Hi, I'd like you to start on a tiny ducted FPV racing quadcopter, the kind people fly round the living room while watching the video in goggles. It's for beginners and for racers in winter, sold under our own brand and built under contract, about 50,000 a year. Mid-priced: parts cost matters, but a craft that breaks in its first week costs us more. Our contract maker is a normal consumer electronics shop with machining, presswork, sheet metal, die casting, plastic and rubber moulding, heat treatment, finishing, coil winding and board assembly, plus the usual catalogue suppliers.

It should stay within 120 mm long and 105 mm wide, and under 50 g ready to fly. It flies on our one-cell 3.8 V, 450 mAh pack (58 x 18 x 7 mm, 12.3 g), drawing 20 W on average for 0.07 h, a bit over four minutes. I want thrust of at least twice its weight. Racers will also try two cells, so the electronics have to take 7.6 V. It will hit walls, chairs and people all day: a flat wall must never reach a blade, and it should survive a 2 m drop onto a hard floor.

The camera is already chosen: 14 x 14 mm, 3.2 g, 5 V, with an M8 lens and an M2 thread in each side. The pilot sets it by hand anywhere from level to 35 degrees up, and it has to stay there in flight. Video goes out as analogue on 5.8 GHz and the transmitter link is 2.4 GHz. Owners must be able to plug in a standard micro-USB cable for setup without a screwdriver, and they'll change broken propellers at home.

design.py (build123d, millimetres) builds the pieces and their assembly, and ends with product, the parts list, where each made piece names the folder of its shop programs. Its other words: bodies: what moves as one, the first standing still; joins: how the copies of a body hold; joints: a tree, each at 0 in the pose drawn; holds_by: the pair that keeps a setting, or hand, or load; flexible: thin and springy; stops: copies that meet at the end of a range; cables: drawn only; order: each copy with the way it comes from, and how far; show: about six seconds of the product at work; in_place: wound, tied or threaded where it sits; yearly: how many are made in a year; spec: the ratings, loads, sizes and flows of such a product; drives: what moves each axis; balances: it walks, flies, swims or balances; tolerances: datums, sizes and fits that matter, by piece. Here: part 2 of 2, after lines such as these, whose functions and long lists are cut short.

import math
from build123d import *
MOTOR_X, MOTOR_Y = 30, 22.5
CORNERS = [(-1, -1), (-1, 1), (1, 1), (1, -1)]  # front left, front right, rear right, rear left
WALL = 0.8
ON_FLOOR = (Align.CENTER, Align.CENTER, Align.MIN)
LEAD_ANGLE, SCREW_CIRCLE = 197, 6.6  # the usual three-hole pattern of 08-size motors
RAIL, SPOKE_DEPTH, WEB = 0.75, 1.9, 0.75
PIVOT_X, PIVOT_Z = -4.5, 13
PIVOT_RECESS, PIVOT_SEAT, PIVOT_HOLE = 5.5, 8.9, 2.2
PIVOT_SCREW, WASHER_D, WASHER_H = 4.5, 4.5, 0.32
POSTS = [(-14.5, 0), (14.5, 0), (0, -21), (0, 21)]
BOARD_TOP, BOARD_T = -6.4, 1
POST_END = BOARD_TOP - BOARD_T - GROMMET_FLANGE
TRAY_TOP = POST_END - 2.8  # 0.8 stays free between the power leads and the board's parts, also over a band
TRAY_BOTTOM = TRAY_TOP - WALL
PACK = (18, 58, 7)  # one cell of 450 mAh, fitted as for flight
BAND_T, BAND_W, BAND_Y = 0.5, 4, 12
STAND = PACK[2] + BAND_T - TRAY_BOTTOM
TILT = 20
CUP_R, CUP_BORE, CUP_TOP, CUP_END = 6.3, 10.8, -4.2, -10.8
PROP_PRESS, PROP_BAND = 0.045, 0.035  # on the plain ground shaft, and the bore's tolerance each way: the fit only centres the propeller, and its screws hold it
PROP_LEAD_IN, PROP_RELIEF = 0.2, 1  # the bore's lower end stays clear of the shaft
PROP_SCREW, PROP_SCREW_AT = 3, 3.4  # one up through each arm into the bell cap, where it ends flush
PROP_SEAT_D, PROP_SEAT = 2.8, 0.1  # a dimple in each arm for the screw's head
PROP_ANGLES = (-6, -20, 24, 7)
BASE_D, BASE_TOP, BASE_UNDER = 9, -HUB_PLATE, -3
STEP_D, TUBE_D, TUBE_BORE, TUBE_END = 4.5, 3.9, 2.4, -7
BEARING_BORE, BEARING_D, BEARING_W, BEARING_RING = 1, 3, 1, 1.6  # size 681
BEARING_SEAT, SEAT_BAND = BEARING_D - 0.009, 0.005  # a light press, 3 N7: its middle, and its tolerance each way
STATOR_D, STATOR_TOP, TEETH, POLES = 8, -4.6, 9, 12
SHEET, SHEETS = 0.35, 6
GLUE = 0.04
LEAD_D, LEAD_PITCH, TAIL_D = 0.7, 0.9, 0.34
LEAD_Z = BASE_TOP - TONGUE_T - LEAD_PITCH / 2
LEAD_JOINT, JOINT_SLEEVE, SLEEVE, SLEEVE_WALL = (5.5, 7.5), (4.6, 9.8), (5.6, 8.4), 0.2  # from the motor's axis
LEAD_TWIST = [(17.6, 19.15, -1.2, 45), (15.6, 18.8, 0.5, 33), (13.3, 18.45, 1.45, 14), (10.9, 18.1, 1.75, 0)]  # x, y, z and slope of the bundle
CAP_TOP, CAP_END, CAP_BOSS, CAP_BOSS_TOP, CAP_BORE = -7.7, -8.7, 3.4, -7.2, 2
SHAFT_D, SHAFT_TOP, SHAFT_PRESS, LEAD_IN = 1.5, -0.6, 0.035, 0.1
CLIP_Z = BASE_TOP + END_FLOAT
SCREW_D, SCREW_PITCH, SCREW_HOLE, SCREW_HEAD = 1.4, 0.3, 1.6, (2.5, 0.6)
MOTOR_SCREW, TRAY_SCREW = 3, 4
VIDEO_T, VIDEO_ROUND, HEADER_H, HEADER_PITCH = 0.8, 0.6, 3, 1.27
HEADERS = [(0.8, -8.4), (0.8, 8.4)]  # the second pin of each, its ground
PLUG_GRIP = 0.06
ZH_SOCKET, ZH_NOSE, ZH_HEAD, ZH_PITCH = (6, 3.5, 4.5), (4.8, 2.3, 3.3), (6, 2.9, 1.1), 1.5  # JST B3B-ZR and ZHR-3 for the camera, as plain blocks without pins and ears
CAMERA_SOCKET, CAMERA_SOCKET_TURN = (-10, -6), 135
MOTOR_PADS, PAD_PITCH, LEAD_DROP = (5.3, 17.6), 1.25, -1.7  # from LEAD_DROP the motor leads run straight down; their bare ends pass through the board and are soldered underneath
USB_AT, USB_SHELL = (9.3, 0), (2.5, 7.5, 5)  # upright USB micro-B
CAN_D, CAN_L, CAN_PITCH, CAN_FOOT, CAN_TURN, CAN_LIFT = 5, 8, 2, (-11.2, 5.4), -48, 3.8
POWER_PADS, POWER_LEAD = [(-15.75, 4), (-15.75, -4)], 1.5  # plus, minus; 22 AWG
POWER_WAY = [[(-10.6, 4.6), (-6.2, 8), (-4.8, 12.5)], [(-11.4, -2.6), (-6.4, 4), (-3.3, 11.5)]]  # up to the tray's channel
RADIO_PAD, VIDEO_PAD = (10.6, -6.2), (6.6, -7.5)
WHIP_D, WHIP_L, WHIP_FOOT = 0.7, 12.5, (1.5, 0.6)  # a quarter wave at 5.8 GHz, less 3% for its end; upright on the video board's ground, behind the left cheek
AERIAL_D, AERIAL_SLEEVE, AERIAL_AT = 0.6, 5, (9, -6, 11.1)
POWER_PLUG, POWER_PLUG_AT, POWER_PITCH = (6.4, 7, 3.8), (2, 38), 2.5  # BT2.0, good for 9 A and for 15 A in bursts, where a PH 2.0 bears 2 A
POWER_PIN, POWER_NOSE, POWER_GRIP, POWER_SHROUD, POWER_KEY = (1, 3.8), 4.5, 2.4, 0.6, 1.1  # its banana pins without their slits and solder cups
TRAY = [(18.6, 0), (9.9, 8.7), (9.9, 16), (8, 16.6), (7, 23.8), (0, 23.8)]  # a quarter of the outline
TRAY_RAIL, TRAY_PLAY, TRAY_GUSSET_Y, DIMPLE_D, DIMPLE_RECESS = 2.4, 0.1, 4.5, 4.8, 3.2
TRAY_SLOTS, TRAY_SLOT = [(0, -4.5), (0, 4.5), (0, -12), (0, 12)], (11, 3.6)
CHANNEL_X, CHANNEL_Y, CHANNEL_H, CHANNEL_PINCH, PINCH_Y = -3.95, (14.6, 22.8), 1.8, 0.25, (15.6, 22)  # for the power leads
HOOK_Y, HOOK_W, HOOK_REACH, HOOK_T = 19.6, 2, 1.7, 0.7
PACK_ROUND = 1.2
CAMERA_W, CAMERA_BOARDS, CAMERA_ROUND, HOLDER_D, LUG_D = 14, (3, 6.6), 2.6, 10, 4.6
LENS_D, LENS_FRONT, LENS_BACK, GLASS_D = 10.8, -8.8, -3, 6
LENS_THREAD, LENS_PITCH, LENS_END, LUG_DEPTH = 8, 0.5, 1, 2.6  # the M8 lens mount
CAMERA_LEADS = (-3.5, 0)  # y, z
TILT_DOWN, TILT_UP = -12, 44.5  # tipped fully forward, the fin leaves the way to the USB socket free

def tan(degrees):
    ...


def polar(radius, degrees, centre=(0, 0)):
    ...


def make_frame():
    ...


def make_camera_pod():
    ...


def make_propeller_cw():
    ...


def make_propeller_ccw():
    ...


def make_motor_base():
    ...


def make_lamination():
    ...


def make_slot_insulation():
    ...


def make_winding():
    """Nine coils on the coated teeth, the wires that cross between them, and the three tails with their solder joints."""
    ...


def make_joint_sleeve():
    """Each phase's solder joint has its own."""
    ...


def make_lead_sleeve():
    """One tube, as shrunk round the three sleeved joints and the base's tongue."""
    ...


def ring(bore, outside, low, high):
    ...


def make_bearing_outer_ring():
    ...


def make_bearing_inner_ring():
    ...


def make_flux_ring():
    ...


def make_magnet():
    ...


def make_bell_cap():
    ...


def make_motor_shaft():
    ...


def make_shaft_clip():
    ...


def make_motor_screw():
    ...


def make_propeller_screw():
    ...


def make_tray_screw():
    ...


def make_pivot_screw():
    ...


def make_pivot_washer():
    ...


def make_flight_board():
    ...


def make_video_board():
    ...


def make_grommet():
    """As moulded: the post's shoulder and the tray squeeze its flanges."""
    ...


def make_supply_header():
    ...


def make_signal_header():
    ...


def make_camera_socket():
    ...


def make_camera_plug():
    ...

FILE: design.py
def make_usb_socket():
    deep, wide, high = USB_SHELL
    with BuildPart() as socket:
        with BuildSketch() as shell:
            Rectangle(deep, wide)
            chamfer(shell.vertices().group_by(Axis.X)[-1], 0.9)
            fillet(shell.vertices(), 0.45)
        extrude(amount=high)
        with BuildSketch(Plane.XY.offset(high)):
            add(shell.sketch)
            offset(amount=-0.28)
            with Locations((-0.35, 0)):
                Rectangle(0.6, 5, mode=Mode.SUBTRACT)
        extrude(amount=-3.5, mode=Mode.SUBTRACT)
    return socket.part


def make_capacitor():
    """Lies on its side above the low parts, on two bent legs."""
    with BuildPart() as can:
        with BuildSketch(Plane.YZ.offset(1.2)):
            with Locations((0, CAN_LIFT)):
                Circle(CAN_D / 2)
        extrude(amount=CAN_L)
        fillet(can.edges().filter_by(GeomType.CIRCLE), 0.4)
        for y in (-CAN_PITCH / 2, CAN_PITCH / 2):
            with BuildLine() as leg:
                FilletPolyline((0, y, 0), (0, y, CAN_LIFT), (1.5, y, CAN_LIFT), radius=0.8)
            with BuildSketch():
                with Locations((0, y)):
                    Circle(0.25)
            sweep(path=leg.line)
            with Locations((0, y)):
                Cone(0.65, 0.25, 0.5, align=ON_FLOOR)
    return can.part


def hook_window():
    """The hole through which the mould forms the underside of the channel's hook."""
    with BuildPart() as window:
        with Locations((CHANNEL_X - POWER_LEAD, HOOK_Y, TRAY_BOTTOM)):
            Box(HOOK_REACH + 0.2, HOOK_W + 0.4, WALL + POWER_LEAD, align=(Align.MIN, Align.CENTER, Align.MIN))
    return window.part


def make_battery_tray():
    rail = PACK[0] / 2 + TRAY_PLAY
    with BuildPart() as tray:
        with BuildSketch(Plane.XY.offset(TRAY_BOTTOM)) as plate:
            half = [(x, -y) for x, y in TRAY[-2:0:-1]] + TRAY[:-1]
            Polygon(*half, *((-x, -y) for x, y in half), align=None)
            fillet(plate.vertices().filter_by(lambda corner: abs(corner.X) > POSTS[1][0] or abs(corner.Y) > POSTS[3][1]), 2.5)
            with Locations(*TRAY_SLOTS):
                SlotOverall(*TRAY_SLOT, mode=Mode.SUBTRACT)
        extrude(amount=WALL)
        # Rails and gussets locate the pack
        with BuildSketch(Plane.XZ):
            Polygon((rail, TRAY_BOTTOM), (rail + 0.05, TRAY_BOTTOM - TRAY_RAIL), (TRAY[1][0] - 0.05, TRAY_BOTTOM - TRAY_RAIL), (TRAY[1][0], TRAY_BOTTOM), align=None)
            mirror(about=Plane.YZ)
        extrude(amount=TRAY[2][1], both=True)
        for y in (-TRAY_GUSSET_Y, TRAY_GUSSET_Y):
            with BuildSketch(Plane.XZ.offset(y)):
                Polygon((rail + 0.4, TRAY_BOTTOM), (rail + 0.4, TRAY_BOTTOM - TRAY_RAIL), (rail + 0.8, TRAY_BOTTOM - TRAY_RAIL), (rail + 3.4, TRAY_BOTTOM), align=None)
                mirror(about=Plane.YZ)
            extrude(amount=RAIL / 2, both=True)
        # Notches keep the bands in place
        with Locations((0, 0, TRAY_BOTTOM)):
            with GridLocations(PACK[0] + 2, 2 * BAND_Y, 2, 2):
                Box(2, BAND_W + 0.4, 8, mode=Mode.SUBTRACT)
        # A channel keeps the power leads from the propeller: its ribs pinch them against a pull, and a hook holds them down
        outer, inner = CHANNEL_X - POWER_LEAD, CHANNEL_X + POWER_LEAD
        with BuildSketch(Plane.XY.offset(TRAY_TOP)):
            with Locations((CHANNEL_X, CHANNEL_Y[0])):
                with GridLocations(2 * POWER_LEAD + WALL, 0, 2, 1):
                    Rectangle(WALL, CHANNEL_Y[1] - CHANNEL_Y[0], align=(Align.CENTER, Align.MIN))
            with Locations(*((x, y) for x in (outer - CHANNEL_PINCH, inner + CHANNEL_PINCH) for y in PINCH_Y)):
                Circle(2 * CHANNEL_PINCH)
        extrude(amount=CHANNEL_H)
        add(hook_window(), mode=Mode.SUBTRACT)
        with BuildSketch(Plane.XZ.offset(-HOOK_Y)):
            low = TRAY_TOP + POWER_LEAD
            Polygon((outer - WALL, low), (outer + HOOK_REACH, low), (outer + HOOK_REACH, low + HOOK_T / 2), (outer + HOOK_REACH - 0.5, low + HOOK_T), (outer - WALL, low + HOOK_T), align=None)
        extrude(amount=HOOK_W / 2, both=True)
        # Dimples meet the posts and sink the screw heads
        with Locations(*((x, y, TRAY_TOP) for x, y in POSTS)):
            Cone(DIMPLE_D / 2, DIMPLE_D / 2 - 0.15, POST_END - TRAY_TOP, align=ON_FLOOR)
        with Locations(*((x, y, TRAY_BOTTOM) for x, y in POSTS)):
            Cone(DIMPLE_RECESS / 2 + 0.1, DIMPLE_RECESS / 2, POST_END - TRAY_TOP, align=ON_FLOOR, mode=Mode.SUBTRACT)
            Cylinder(SCREW_HOLE / 2, POST_END - TRAY_BOTTOM, align=ON_FLOOR, mode=Mode.SUBTRACT)
    return tray.part


def make_battery():
    with BuildPart() as pack:
        Box(*PACK, align=ON_FLOOR)
        fillet(pack.edges().filter_by(Axis.Y), PACK_ROUND)
        fillet([edge for face in pack.faces().filter_by(Axis.Y) for edge in face.edges()], PACK_ROUND / 2)
    return pack.part


def make_battery_band():
    """As stretched round the pack and the tray."""
    with BuildPart() as band:
        with BuildSketch(Plane.XZ, mode=Mode.PRIVATE) as inside:
            Rectangle(PACK[0], PACK[2] + WALL, align=(Align.CENTER, Align.MIN))
            fillet(inside.vertices().group_by(Axis.Y)[0], PACK_ROUND)
        with BuildSketch(Plane.XZ):
            offset(inside.sketch_local, BAND_T)
            add(inside.sketch_local, mode=Mode.SUBTRACT)
        extrude(amount=BAND_W / 2, both=True)
    return band.part


def power_plane(depth=0):
    """Across the power plug, so far inside the socket's mouth; it faces inward."""
    return Plane((0, POWER_PLUG[1] / 2 - depth, POWER_PLUG[2] / 2), x_dir=(1, 0, 0), z_dir=(0, -1, 0))


def power_section(inset=0, grip=0):
    """Two cut corners key the pair against reversed poles."""
    with BuildSketch(mode=Mode.PRIVATE) as section:
        Rectangle(POWER_PLUG[0] - 2 * inset + grip, POWER_PLUG[2] - 2 * inset)
        chamfer(section.vertices().group_by(Axis.Y)[-1], POWER_KEY - inset * (2 - math.sqrt(2)))
    return section.sketch.face()


def power_pins():
    with BuildPart(mode=Mode.PRIVATE) as pins:
        with BuildSketch(power_plane(POWER_NOSE)):
            with GridLocations(POWER_PITCH, 0, 2, 1):
                Circle(POWER_PIN[0] / 2)
        extrude(amount=-POWER_PIN[1])
    return pins.part


def make_power_socket():
    with BuildPart() as socket:
        with BuildSketch(power_plane()):
            add(power_section())
        extrude(amount=POWER_PLUG[1])
        with BuildSketch(power_plane()):
            add(power_section(POWER_SHROUD))
        extrude(amount=POWER_NOSE, mode=Mode.SUBTRACT)
        add(power_pins())
    return socket.part


def make_power_plug():
    with BuildPart() as plug:
        with BuildSketch(power_plane()):
            add(power_section())
        extrude(amount=-POWER_GRIP)
        with BuildSketch(power_plane()):
            add(power_section(POWER_SHROUD, PLUG_GRIP))
        extrude(amount=POWER_NOSE)
        add(power_pins(), mode=Mode.SUBTRACT)
    return plug.part


def make_camera():
    """Lens holder with a tapped lug on each side, and the sensor and processor boards behind it."""
    front, back = CAMERA_BOARDS
    with BuildPart() as camera:
        with BuildSketch(Plane.YZ.offset(LENS_BACK)):
            Circle(HOLDER_D / 2)
        extrude(amount=front - LENS_BACK)
        Cylinder(LUG_D / 2, CAMERA_W, rotation=(90, 0, 0))
        with BuildSketch(Plane.YZ.offset(front)):
            RectangleRounded(CAMERA_W - 2, CAMERA_W - 2, 1)
        extrude(amount=back - front)
        for x in (front, back - 0.8):
            with BuildSketch(Plane.YZ.offset(x)):
                RectangleRounded(CAMERA_W, CAMERA_W, CAMERA_ROUND + 0.8)
            extrude(amount=0.8)
        for side in (-1, 1):
            with BuildSketch(Plane.XZ.offset(side * CAMERA_W / 2)):
                Circle(1)
            extrude(amount=-side * LUG_DEPTH, mode=Mode.SUBTRACT)
        with BuildSketch(Plane.YZ.offset(LENS_BACK)):
            Circle(LENS_THREAD / 2)
        extrude(amount=front - LENS_BACK - 0.5, mode=Mode.SUBTRACT)
    return camera.part


def make_lens_barrel():
    with BuildPart() as barrel:
        with BuildSketch():
            Polygon((LENS_END, 0), (LENS_END, LENS_THREAD / 2), (LENS_FRONT + 3, LENS_THREAD / 2), (LENS_FRONT + 3, LENS_D / 2), (LENS_FRONT + 0.3, LENS_D / 2), (LENS_FRONT, LENS_D / 2 - 0.3),
                    (LENS_FRONT, LENS_D / 2 - 0.9), (LENS_FRONT + 0.3, LENS_D / 2 - 1), (LENS_FRONT + 0.5, GLASS_D / 2), (LENS_FRONT + 1.5, GLASS_D / 2), (LENS_FRONT + 1.5, 0), align=None)
        revolve(axis=Axis.X)
    return barrel.part


def make_lens_glass():
    with BuildPart() as glass:
        with BuildSketch():
            with BuildLine():
                rim = (GLASS_D - GLUE) / 2
                Polyline((LENS_FRONT + 0.7, rim), (LENS_FRONT + 1.5, rim), (LENS_FRONT + 1.5, 0), (LENS_FRONT - 0.1, 0))
                TangentArc((LENS_FRONT - 0.1, 0), (LENS_FRONT + 0.7, rim), tangent=(0, 1))
            make_face()
        revolve(axis=Axis.X)
    return glass.part


def make_video_antenna():
    """The whip from the board's face up, with its cone of solder."""
    with BuildPart() as antenna:
        Cylinder(WHIP_D / 2, WHIP_L, align=ON_FLOOR)
        fillet(antenna.edges().sort_by(Axis.Z)[-1], 0.2)
        Cone(WHIP_FOOT[0] / 2, WHIP_D / 2, WHIP_FOOT[1], align=ON_FLOOR)
    return antenna.part


def make_aerial_sleeve():
    return ring(AERIAL_D, AERIAL_D + 0.4, 0, AERIAL_SLEEVE)


# Where things stand: the craft rests on the bands round its pack
DECK = Pos(0, 0, STAND)
ON_BOARD = DECK * Pos(0, 0, BOARD_TOP)
UNDER_BOARD = ON_BOARD * Pos(0, 0, -BOARD_T)
POD_AT = DECK * Pos(PIVOT_X, 0, PIVOT_Z) * Rot(0, TILT, 0)
STATORS = [DECK * Pos(x * MOTOR_X, y * MOTOR_Y) * Rot(0, 0, y * (LEAD_ANGLE if x > 0 else 180 - LEAD_ANGLE)) for x, y in CORNERS]
ROTORS = [DECK * Pos(x * MOTOR_X, y * MOTOR_Y) * Rot(0, 0, angle) for (x, y), angle in zip(CORNERS, PROP_ANGLES)]
CAMERA_SOCKET_AT = ON_BOARD * Pos(CAMERA_SOCKET) * Rot(0, 0, CAMERA_SOCKET_TURN)
PIVOTS = [POD_AT * Pos(0, side * PIVOT_SEAT, 0) * Rot(-90 * side, 0, 0) for side in (-1, 1)]
AERIAL = DECK * Pos(AERIAL_AT) * Rot(0, -90, 0)
PLUG_AT = Pos(POWER_PLUG_AT) * Rot(0, 0, -90)
BEARINGS = [Pos(0, 0, BASE_TOP - BEARING_W), Pos(0, 0, TUBE_END)]
ROTOR_NAMES = ["front left rotor", "front right rotor", "rear right rotor", "rear left rotor"]

if __name__ == "__main__":
    base, lamination, insulation, winding = make_motor_base(), make_lamination(), make_slot_insulation(), make_winding()
    joint_sleeve, sleeve = make_joint_sleeve(), make_lead_sleeve()
    outer_ring, inner_ring, shaft, clip = make_bearing_outer_ring(), make_bearing_inner_ring(), make_motor_shaft(), make_shaft_clip()
    cap, flux_ring, magnet = make_bell_cap(), make_flux_ring(), make_magnet()
    clockwise, anticlockwise = make_propeller_cw(), make_propeller_ccw()
    motor_screw, propeller_screw, tray_screw = make_motor_screw(), make_propeller_screw(), make_tray_screw()
    pivot_screw, washer = make_pivot_screw(), make_pivot_washer()
    grommet, band = make_grommet(), make_battery_band()
    assembly = Compound(children=[
        DECK * make_frame(),  # Frame-1
        *[at * base for at in STATORS],  # Motor base
        *[at * Pos(0, 0, STATOR_TOP - (k + 1) * SHEET) * lamination for at in STATORS for k in range(SHEETS)],  # Stator lamination
        *[at * insulation for at in STATORS],  # Slot insulation
        *[at * winding for at in STATORS],  # Stator winding
        *[at * Pos(0, k * LEAD_PITCH, LEAD_Z) * Rot(0, 90, 0) * joint_sleeve for at in STATORS for k in (-1, 0, 1)],  # Joint sleeve
        *[at * sleeve for at in STATORS],  # Lead sleeve
        *[at * seat * outer_ring for at in STATORS for seat in BEARINGS],  # Bearing outer ring
        *[at * seat * inner_ring for at in ROTORS for seat in BEARINGS],  # Bearing inner ring
        *[at * shaft for at in ROTORS],  # Motor shaft
        *[at * Pos(0, 0, CLIP_Z) * clip for at in ROTORS],  # Shaft clip
        *[at * cap for at in ROTORS],  # Bell cap
        *[at * flux_ring for at in ROTORS],  # Rotor flux ring
        *[at * Rot(0, 0, 360 * k / POLES) * magnet for at in ROTORS for k in range(POLES)],  # Rotor magnet
        *[at * clockwise for at in ROTORS[::2]],  # Propeller CW
        *[at * anticlockwise for at in ROTORS[1::2]],  # Propeller CCW
        *[at * Pos(*polar(PROP_SCREW_AT, 120 * k), CUP_END + PROP_SEAT) * Rot(180, 0, 0) * propeller_screw for at in ROTORS for k in range(3)],  # Propeller screw
        *[at * Pos(polar(SCREW_CIRCLE / 2, 60 + 120 * k)) * motor_screw for at in STATORS for k in range(3)],  # Motor screw
        UNDER_BOARD * make_flight_board(),  # Flight board-1
        *[UNDER_BOARD * Pos(at) * grommet for at in POSTS],  # Grommet
        ON_BOARD * Pos(HEADERS[0]) * make_supply_header(),  # Supply header-1
        ON_BOARD * Pos(HEADERS[1]) * make_signal_header(),  # Signal header-1
        ON_BOARD * Pos(0, 0, HEADER_H) * make_video_board(),  # Video board-1
        ON_BOARD * Pos(*VIDEO_PAD, HEADER_H + VIDEO_T) * make_video_antenna(),  # Video antenna-1
        AERIAL * make_aerial_sleeve(),  # Aerial sleeve-1
        CAMERA_SOCKET_AT * make_camera_socket(),  # Camera socket-1
        CAMERA_SOCKET_AT * make_camera_plug(),  # Camera plug-1
        ON_BOARD * Pos(USB_AT) * make_usb_socket(),  # USB socket-1
        ON_BOARD * Pos(CAN_FOOT) * Rot(0, 0, CAN_TURN) * make_capacitor(),  # Capacitor-1
        DECK * make_battery_tray(),  # Battery tray-1
        *[DECK * Pos(*at, POST_END - WALL) * Rot(180, 0, 0) * tray_screw for at in POSTS],  # Tray screw
        *[Pos(0, y, BAND_T) * band for y in (-BAND_Y, BAND_Y)],  # Battery band
        Pos(0, 0, BAND_T) * make_battery(),  # Battery-1
        PLUG_AT * make_power_socket(),  # Power socket-1
        PLUG_AT * make_power_plug(),  # Power plug-1
        POD_AT * make_camera_pod(),  # Camera pod-1
        POD_AT * make_camera(),  # Camera-1
        POD_AT * make_lens_barrel(),  # Lens barrel-1
        POD_AT * make_lens_glass(),  # Lens glass-1
        *[at * washer for at in PIVOTS],  # Pivot washer
        *[at * Pos(0, 0, WASHER_H) * pivot_screw for at in PIVOTS],  # Pivot screw
    ])


def spot(place, *point):
    return [round(v, 2) for v in (place * Pos(*point)).position]


def way(place, *direction):
    return [round(v, 3) for v in ((place * Pos(*direction)).position - place.position).normalized()]


def stop(place, point, direction, body="frame"):
    """One point of a cable's way."""
    return [body, spot(place, *point), way(place, *direction)]


def copies(piece, each, motor):
    return [f"{piece}-{each * motor + k + 1}" for k in range(each)]


def propeller_of(motor):
    return f"Propeller {'CCW' if motor % 2 else 'CW'}-{motor // 2 + 1}"


def motor_leads(motor):
    """From the winding's tails, twisted once up through the wide spoke's slot and along it, and down to the board."""
    x, y = CORNERS[motor]
    leads = []
    for k in (-1, 0, 1):
        pin, side, twisted = MOTOR_PADS[0] - k * PAD_PITCH, k * LEAD_PITCH, []
        for third, (*middle, slope) in enumerate(LEAD_TWIST):
            along, across = Vector(-1, -0.15, tan(slope)).normalized(), Vector(0.15, -1, 0).normalized()
            strand = across.rotate(Axis((0, 0, 0), along), 90 + 120 * (third - k)) * 0.6 * LEAD_D
            at, onward = Vector(middle) + strand, along + along.cross(strand) * 0.6
            twisted.append(stop(DECK, (x * at.X, y * at.Y, at.Z), (x * onward.X, y * onward.Y, onward.Z)))
        leads.append({"d": LEAD_D, "finish": "black rubber", "through": [
            *(stop(STATORS[motor], (reach, x * y * side, LEAD_Z), (1, 0, 0)) for reach in (LEAD_JOINT[1], JOINT_SLEEVE[1])),
            *twisted,
            stop(DECK, (x * (pin + 2.2), y * (MOTOR_PADS[1] - side * 0.8), 1.3 + k * 0.35), (-x, 0, -0.3)),
            stop(DECK, (x * pin, y * MOTOR_PADS[1], LEAD_DROP), (0, 0, -1)),
            stop(ON_BOARD, (x * pin, y * MOTOR_PADS[1], 0), (0, 0, -1))]})
    return leads


def camera_lead(k, finish):
    """Up from the plug, back along the left cheek, across the bay and round to the camera's back: 45 mm, enough to plug it in with the pod held above the cheeks."""
    side = k * LEAD_PITCH
    return {"d": LEAD_D, "finish": finish, "through": [
        stop(CAMERA_SOCKET_AT, (-k * ZH_PITCH, 0, ZH_SOCKET[2] + ZH_HEAD[2] - 0.5), (0, 0, 1)),
        stop(DECK, (-5.5, -7.2 - side, 2.9 + k * 0.3), (1, -0.1, 0.3)),
        stop(DECK, (0, -7.3 - side, 3.2 + k * 0.3), (1, 0.05, -0.1)),
        stop(DECK, (3.2 + side, -3.8, 1.5), (0, 1, -0.4)),
        stop(DECK, (2 + side, 4, 0.7), (-0.1, 1, 0)),
        stop(DECK, (2.2 + side, 6.6, 3.1), (0.1, 0, 1)),
        stop(DECK, (3.2 + side, 3.4, 5), (0.1, -1, 0.15)),
        stop(POD_AT, (CAMERA_BOARDS[1] + 1.6, CAMERA_LEADS[0] + 1 - side, CAMERA_LEADS[1] - 3.6), (-0.1, -0.5, 1), "pod"),
        stop(POD_AT, (CAMERA_BOARDS[1], CAMERA_LEADS[0] - side, CAMERA_LEADS[1]), (-1, 0, 1), "pod")]}


def power_leads(k, finish):
    """The board's pigtail runs between board and tray, and through the tray's channel to the right side of the waist; the pack's own lead loops round to it."""
    side, high, end = (k - 0.5) * POWER_PITCH, POWER_PLUG[2] / 2, PACK[1] / 2
    level, lane = TRAY_TOP + POWER_LEAD / 2, CHANNEL_X + (k - 0.5) * POWER_LEAD
    route = [POWER_PADS[k], *POWER_WAY[k], (lane, PINCH_Y[0] + 1), (lane, CHANNEL_Y[1]), (lane - 0.3, end)]
    return [{"d": POWER_LEAD, "finish": finish, "through": [
                stop(UNDER_BOARD, (*route[0], 0), (route[1][0] - route[0][0], route[1][1] - route[0][1], -9)),
                *(stop(DECK, (*here, level + BAND_T * (abs(here[1] - BAND_Y) < BAND_W)), (after[0] - before[0], after[1] - before[1], 0)) for before, here, after in zip(route, route[1:], route[2:])),
                stop(DECK, (*route[-1], level - 0.3), (-0.15, 1, -0.3)),
                stop(Pos(), (side - 5.6, POWER_PLUG_AT[1] - 3.8, high + 2.6), (0, 1, -1.1)),
                stop(PLUG_AT, (side, -POWER_PLUG[1] / 2, high), (0, 1, 0))]},
            {"d": POWER_LEAD, "finish": finish, "through": [
                stop(PLUG_AT, (side, POWER_PLUG[1] / 2 + POWER_GRIP, high), (0, 1, 0)),
                stop(Pos(), (11 - side, POWER_PLUG_AT[1] - 3.8, high + 0.6), (-0.3, -1, 0.15)),
                stop(Pos(), (6.2 - side, end, BAND_T + PACK[2] / 2), (-0.6, -1, 0))]}]


def motor_joins(motor):
    n = motor + 1
    return [*([sheet, f"Motor base-{n}", "glue"] for sheet in copies("Stator lamination", SHEETS, motor)),
            [f"Slot insulation-{n}", copies("Stator lamination", SHEETS, motor)[0], "glue"],  # fused on with heat
            [f"Stator winding-{n}", f"Slot insulation-{n}", "tie"],
            *([sleeve, f"Stator winding-{n}", "crimp"] for sleeve in copies("Joint sleeve", 3, motor)),  # shrunk on with heat
            [f"Lead sleeve-{n}", f"Motor base-{n}", "glue"],  # shrunk on; its lining glues the leads to the tongue
            *([outer, f"Motor base-{n}", "press"] for outer in copies("Bearing outer ring", 2, motor)),
            [f"Motor shaft-{n}", f"Bell cap-{n}", "press"],
            [f"Rotor flux ring-{n}", f"Bell cap-{n}", "glue"],
            *([pole, f"Rotor flux ring-{n}", "glue"] for pole in copies("Rotor magnet", POLES, motor)),
            [f"Shaft clip-{n}", f"Motor shaft-{n}", "snap"],
            [propeller_of(motor), f"Motor shaft-{n}", "press"]]


UP, DOWN = [0, 0, 1], [0, 0, -1]


def put(what, side, travel):
    return {"put": what if isinstance(what, list) else [what], "from": side, "travel": travel}


def motor_steps(motor):
    n = motor + 1
    bearings = zip(copies("Bearing outer ring", 2, motor), copies("Bearing inner ring", 2, motor), (UP, DOWN))
    return [
        {"group": f"bell {n}", "steps": [
            {"put": [f"Bell cap-{n}"]}, put(f"Motor shaft-{n}", UP, 12), put(f"Rotor flux ring-{n}", UP, 12), put(copies("Rotor magnet", POLES, motor), UP, 10)]},
        {"group": f"motor {n}", "steps": [
            {"put": [f"Motor base-{n}"]},
            *(put(sheet, DOWN, 8) for sheet in copies("Stator lamination", SHEETS, motor)),
            {"put": [f"Slot insulation-{n}"], "in_place": "poured"},
            {"put": [f"Stator winding-{n}"], "in_place": "wound"},
            *(put(sleeve, way(STATORS[motor], 1, 0, 0), 8) for sleeve in (*copies("Joint sleeve", 3, motor), f"Lead sleeve-{n}")),
            *(put([outer, inner], side, 6) for outer, inner, side in bearings),
            put(f"@bell {n}", DOWN, 14),
            put(f"Shaft clip-{n}", way(ROTORS[motor], -1, 0, 0), 8)]},
        put(f"@motor {n}", DOWN, 20),
        put(copies("Motor screw", 3, motor), UP, 10)]


def tapped(length, pitch=SCREW_PITCH, d=SCREW_D):
    return [{"male": True, "d": d, "pitch": pitch, "from": [0, 0, 0], "to": [0, 0, -length]}]


def lens_mount(male):
    return {"male": male, "d": LENS_THREAD, "pitch": LENS_PITCH, "from": [LENS_BACK, 0, 0], "to": [LENS_END, 0, 0]}


MOTORS = range(len(CORNERS))
CAMERA = "FPV camera 14 x 14, 1/3 inch CMOS, 700 TVL, 2.1 mm M8 lens, brass M2 side inserts, 5 V 0.11 A"
BEARING = "ball bearing 681, 1 x 3 x 1"
STACK = ["Supply header-1", "Signal header-1"]
SOLDERED = ["Camera socket-1", *STACK, "USB socket-1", "Capacitor-1"]
SPIN = {name: 1 if motor % 2 else -1 for motor, name in enumerate(ROTOR_NAMES)}

product = {
    "name": "II ducted FPV racing quadcopter drone",
    "yearly": 50000,
    "balances": True,
    "pieces": {
        "Frame": {"folder": "frame", "material": "PP", "finish": "white plastic"},
        "Camera pod": {"folder": "camera_pod", "material": "PP", "finish": "white plastic"},
        "Battery tray": {"folder": "battery_tray", "material": "PP", "finish": "white plastic"},
        "Propeller CW": {"folder": "propeller_cw", "material": "PA6", "finish": "#f02800 clear plastic"},  # translucent nylon fills these thin blades where clear polycarbonate doesn't
        "Propeller CCW": {"folder": "propeller_ccw", "material": "PA6", "finish": "#f02800 clear plastic"},
        "Motor base": {"folder": "motor_base", "material": "aluminium 6061-T6", "finish": "black anodised aluminium"},
        "Stator lamination": {"folder": "lamination", "material": "electrical steel M270-35A", "finish": "steel"},
        "Bell cap": {"folder": "bell_cap", "material": "aluminium 6061-T6", "finish": "black anodised aluminium"},
        "Rotor flux ring": {"folder": "flux_ring", "material": "free-cutting steel 11SMnPb30", "finish": "blackened steel"},
        "Motor shaft": {"folder": "motor_shaft", "material": "stainless steel 420", "finish": "stainless steel"},
        "Flight board": {"folder": "flight_board", "material": "FR4", "finish": "black plastic"},
        "Video board": {"folder": "video_board", "material": "FR4", "finish": "black plastic"},
        "Stator winding": {"bought": "enamelled copper wire 0.15 mm, 12 turns a tooth in delta, winding of a brushless motor 0802, 16000 rpm/V, 5 A", "material": "copper", "finish": "copper", "grams": 0.16},
        "Slot insulation": {"bought": "insulating epoxy resin for stator slots, class F, 0.08 thick", "material": "epoxy", "finish": "#2f6f4f plastic", "grams": 0.012},
        "Joint sleeve": {"bought": "thin-wall heat-shrink sleeve 1 x 5", "material": "rubber", "finish": "black rubber", "grams": 0.002},
        "Lead sleeve": {"bought": "glue-lined heat-shrink sleeve 3.2 x 3, strain relief", "material": "rubber", "finish": "black rubber", "grams": 0.008},
        "Rotor magnet": {"bought": "neodymium arc magnet N52SH 1.8 x 3.5 x 0.7", "material": "neodymium", "finish": "nickel", "grams": 0.033},
        "Bearing outer ring": {"bought": BEARING, "material": "steel", "finish": "steel", "grams": 0.025},
        "Bearing inner ring": {"bought": BEARING, "material": "steel", "finish": "steel", "grams": 0.01},
        "Shaft clip": {"bought": "E-clip DIN 6799 size 0.8", "material": "spring steel", "finish": "steel", "grams": 0.004, "flexible": True},
        "Motor screw": {"bought": "cross-head precision screw M1.4x3, thread lock", "material": "steel", "finish": "blackened steel", "grams": 0.05, "threads": tapped(MOTOR_SCREW)},
        "Propeller screw": {"bought": "cross-head precision screw M1.4x3, stainless, thread lock (nylon patch)", "material": "stainless steel 304", "finish": "stainless steel", "grams": 0.05, "threads": tapped(PROP_SCREW)},
        "Tray screw": {"bought": "cross-head thread-forming screw 1.4x4", "material": "steel", "finish": "blackened steel", "grams": 0.06, "threads": tapped(TRAY_SCREW, -0.45)},
        "Pivot screw": {"bought": "cross-head precision screw M2x4.5, head 4 x 1.3, thread lock (nylon patch)", "material": "steel", "finish": "blackened steel", "grams": 0.18, "threads": tapped(PIVOT_SCREW, 0.4, 2)},
        "Pivot washer": {"bought": "conical spring washer 2.2 x 4.5 x 0.25, free height 0.4, 80 N at 0.32, captive on its screw", "material": "stainless spring steel 301", "finish": "stainless steel", "grams": 0.025},
        "Grommet": {"bought": "rubber grommet 2.7 x 3.6 x 5, 3 high", "material": "rubber", "finish": "black rubber", "grams": 0.04},
        "Supply header": {"bought": "board-to-board pin header connector 1 x 2, 1.27 mm, 3 mm high", "material": "brass", "finish": "black plastic", "grams": 0.035},

        "Signal header": {"bought": "board-to-board pin header connector 1 x 3, 1.27 mm, 3 mm high", "material": "brass", "finish": "black plastic", "grams": 0.05},
        "Camera socket": {"bought": "JST ZH B3B-ZR socket, 3 pins, 1.5 mm", "material": "PA6", "finish": "#e9e0c4 plastic", "grams": 0.1},
        "Camera plug": {"bought": "JST ZH ZHR-3 plug, 3 pins, 1.5 mm", "material": "PA6", "finish": "#f1ead6 plastic", "grams": 0.07},
        "USB socket": {"bought": "upright USB micro-B socket", "material": "stainless steel 304", "finish": "nickel", "grams": 0.25},
        "Capacitor": {"bought": "electrolytic capacitor 100 uF 16 V, 5 x 8", "material": "aluminium", "finish": "black plastic", "grams": 0.3},
        "Battery band": {"bought": "silicone rubber band 12 x 4 x 0.6", "material": "silicone", "finish": "white rubber", "grams": 0.12},
        "Battery": {"bought": "LiHV lithium polymer battery 1S 3.8 V 0.45 Ah 80C", "material": "lithium polymer", "finish": "#b8babd plastic", "grams": 12.3},
        "Power socket": {"bought": "BT2.0 connector, male, 2 gold-plated banana pins of 1 mm, 9 A lasting, 15 A in bursts, on the board's lead", "material": "PA6", "finish": "white plastic", "grams": 0.22},
        "Power plug": {"bought": "BT2.0 connector, female, 2 gold-plated contacts, 9 A lasting, 15 A in bursts, on the pack's lead", "material": "PA6", "finish": "white plastic", "grams": 0.22},
        "Camera": {"bought": CAMERA, "material": "PC", "finish": "black plastic", "grams": 2.1,  # holder, inserts and boards as one piece
                   "threads": [{"male": False, "d": 2, "pitch": 0.4, "from": [0, side * CAMERA_W / 2, 0], "to": [0, side * (CAMERA_W / 2 - LUG_DEPTH), 0]} for side in (-1, 1)] + [lens_mount(False)]},
        "Lens barrel": {"bought": CAMERA, "material": "PC", "finish": "black plastic", "grams": 1, "threads": [lens_mount(True)]},
        "Lens glass": {"bought": CAMERA, "material": "glass", "finish": "#10182c glass", "grams": 0.1},
        "Video antenna": {"bought": "5.8 GHz quarter-wave whip antenna, tinned copper wire 0.7 x 12.5 above the board", "material": "copper", "finish": "tin", "grams": 0.05},
        "Aerial sleeve": {"bought": "heat-shrink sleeve 1.2 x 5", "material": "rubber", "finish": "black rubber", "grams": 0.01},
    },
    "bodies": {
        "frame": ["Frame-1"],
        **{name: [f"Motor shaft-{m + 1}", f"Shaft clip-{m + 1}", f"Bell cap-{m + 1}", f"Rotor flux ring-{m + 1}", propeller_of(m),
                  *copies("Propeller screw", 3, m), *copies("Rotor magnet", POLES, m), *copies("Bearing inner ring", 2, m)] for m, name in enumerate(ROTOR_NAMES)},
        "pod": ["Camera pod-1", "Camera-1", "Lens barrel-1", "Lens glass-1", *copies("Pivot screw", 2, 0), *copies("Pivot washer", 2, 0)],
    },
    "joins": [
        *(join for m in MOTORS for join in motor_joins(m)),
        *([name, "Flight board-1", "solder"] for name in SOLDERED),
        *([name, "Video board-1", "solder"] for name in STACK),
        *([name, "Flight board-1", "snap"] for name in copies("Grommet", 4, 0)),
        ["Camera plug-1", "Camera socket-1", "press"],  # held by its contacts and friction, and pulled by hand
        *([name, held, "tie"] for name in copies("Battery band", 2, 0) for held in ("Battery tray-1", "Battery-1")),  # closed rings, stretched by a third
        ["Power plug-1", "Power socket-1", "press"],  # held by its sprung pins, and pulled by hand
        ["Lens glass-1", "Lens barrel-1", "glue"],
        ["Lens barrel-1", "Camera pod-1", "press"],
        ["Video antenna-1", "Video board-1", "solder"],
    ],
    "joints": [
        *({"name": name, "type": "hinge", "on": "frame", "moves": name, "at": spot(at, 0, 0, STATOR_TOP), "axis": UP} for name, at in zip(ROTOR_NAMES, ROTORS)),
        {"name": "camera tilt", "type": "hinge", "on": "frame", "moves": "pod", "at": spot(POD_AT, 0, 0, 0), "axis": [0, 1, 0],
         "range": [TILT_DOWN - TILT, TILT_UP - TILT], "holds_by": ["Pivot washer-1", "Frame-1"]},  # and alike on the right cheek: 140 mN m in all, or 7 N at the fin
    ],
    "stops": [{"joint": "camera tilt", "at": end - TILT, "between": ["Camera pod-1", "Frame-1"]} for end in (TILT_DOWN, TILT_UP)],
    # 16,000 rpm a volt is 0.6 mN m an ampere: 2.5 A lasting in the propeller's wash, and 5 A at the peak, to which each controller holds it by its shunt.
    # On one cell a propeller reaches 35,000 to 40,000 rpm and about 30 g of thrust; the craft hovers on 11 g a rotor.
    "drives": [{"joint": name, "by": [f"Stator winding-{m + 1}", f"Rotor flux ring-{m + 1}"], "rated": 0.0015, "peak": 0.003, "speed": 240000} for m, name in enumerate(ROTOR_NAMES)],
    # Supply rails
    #   VBAT  pack, 3.8 V, 5.3 A in flight and 15 A at the peak: BT2.0 plug (9 A lasting, 15 A in bursts), pigtail and a 25 A fuse, against a short, to the flight board's planes
    #         On two cells, 7.6 V, the motors' 20 A come from the pack for 0.5 to 0.6 of each pulse period: 12 A at most in the mean.
    #         With either pack the software throttles back to 9 A after each burst, and it caps the motors at 40,000 rpm.
    #         The pack has no cut-off of its own: the processor reads its voltage, warns the pilot, and near 3 V a cell throttles down to a landing and cuts the board off. It is charged off the craft; USB only feeds +5V.
    #   +5V   step-up and step-down converters in series on the flight board, 1 A: video board 0.39, camera 0.11, LEDs 0.07, +3V3 0.25
    #   +3V3  regulator on the flight board, 0.25 A: processor, gyro, receiver, overlay chip, four motor controllers
    # Loads
    #   each motor   its own three-phase bridge and shunt, 5 A; three leads along the wide spoke, soldered to the flight board; stopped when a blade is blocked; position from back-EMF; braked electrically
    #   camera       +5V, ground and video, three leads to a socket
    #   video board  +5V and ground through the two-pin header; video, ground and control through the three-pin one; its whip antenna stands on it
    #   receiver     on the flight board, with a quarter-wave wire; the transmitter's arming switch and loss of the link stop the motors
    "cables": [
        *(lead for m in MOTORS for lead in motor_leads(m)),
        *(camera_lead(k, finish) for k, finish in ((-1, "black rubber"), (0, "red rubber"), (1, "yellow rubber"))),
        *power_leads(0, "red rubber"), *power_leads(1, "black rubber"),
        {"d": AERIAL_D, "finish": "white rubber", "through": [
            stop(ON_BOARD, (*RADIO_PAD, 0), (0.2, 0, 1)),
            stop(DECK, (11.2, AERIAL_AT[1], 0), UP),
            stop(DECK, (11.2, AERIAL_AT[1], 7.7), (-0.1, 0, 1)),
            *(stop(AERIAL, (0, 0, z), UP) for z in (0, AERIAL_SLEEVE)),
            stop(DECK, (3.4, AERIAL_AT[1], 9.6), (0.15, 0, -1)),
            stop(DECK, (4.6, AERIAL_AT[1], 6.2), (0.3, 0, -1))]},
    ],
    "order": [
        {"put": ["Frame-1"]},
        *(step for m in MOTORS for step in motor_steps(m)),
        {"group": "electronics", "steps": [
            {"put": ["Flight board-1"]},
            put(SOLDERED, UP, 10),
            put("Video board-1", UP, 10),
            put("Video antenna-1", UP, 10),
            put(copies("Grommet", 4, 0), DOWN, 8)]},
        put("@electronics", DOWN, 20),
        {"group": "tray", "steps": [{"put": ["Battery tray-1"]}, {"put": copies("Battery band", 2, 0), "in_place": "opened"}]},  # the bands are stretched over the tray's ends
        put("@tray", DOWN, 15),  # with the power leads pressed into its channel
        put(copies("Tray screw", 4, 0), DOWN, 10),
        {"put": ["Camera plug-1"], "path": [[0, 0, 3.4], [1.5, 1.5, 1.2], [1.7, 3.5, 1.4], [0, 0, 25]]},  # on the camera's lead
        put("Aerial sleeve-1", UP, 15),  # shrunk on the receiver's wire before the board goes in
        {"group": "camera", "steps": [
            {"put": ["Camera pod-1"]},
            put(["Camera-1", "Lens barrel-1", "Lens glass-1"], way(POD_AT, 1, 0, 0), 24)]},
        put("@camera", UP, 18),
        *(step for n, side in ((1, -1), (2, 1)) for step in (
            {"group": f"pivot {n}", "steps": [{"put": [f"Pivot screw-{n}"]}, put(f"Pivot washer-{n}", [0, -side, 0], 6)]},  # the screw comes with its washer on
            put(f"@pivot {n}", [0, side, 0], 10))),
        put([propeller_of(m) for m in MOTORS], DOWN, 15),  # each shaft is backed through its hub's hole, so that no bearing takes the push
        put(copies("Propeller screw", 12, 0), DOWN, 10),
        put("Power socket-1", [0, 1, 0], 10),  # comes in on the flight board's pigtail
        put("Battery-1", [0, -1, 0], 65),
        put("Power plug-1", [1, 0, 0], 10),  # on the pack's lead
    ],
    "show": [
        {"move": {"camera tilt": TILT_DOWN - TILT}, "seconds": 0.8},
        {"move": {"camera tilt": 15}, "seconds": 1.2},
        {"move": {name: hand * 360 for name, hand in SPIN.items()}, "seconds": 1.2},
        {"move": {"camera tilt": 0, **{name: hand * 2880 for name, hand in SPIN.items()}}, "seconds": 3, "steady": True},
    ],
    "tolerances": {
        **{f"Propeller {hand}": {"features": [{"at": [0, 0, (CAP_END - PROP_LEAD_IN + CUP_END + PROP_RELIEF) / 2], "d": SHAFT_D - PROP_PRESS, "size": [-PROP_BAND, PROP_BAND]}]} for hand in ("CW", "CCW")},
        "Motor base": {"features": [{"at": spot(seat, 0, 0, BEARING_W / 2), "d": BEARING_SEAT, "size": [-SEAT_BAND, SEAT_BAND]} for seat in BEARINGS]},
    },
    "spec": {"grams": 43.8, "volts": 3.8, "watts": 20, "run_hours": 0.07, "size": [109, 94, None]},
}
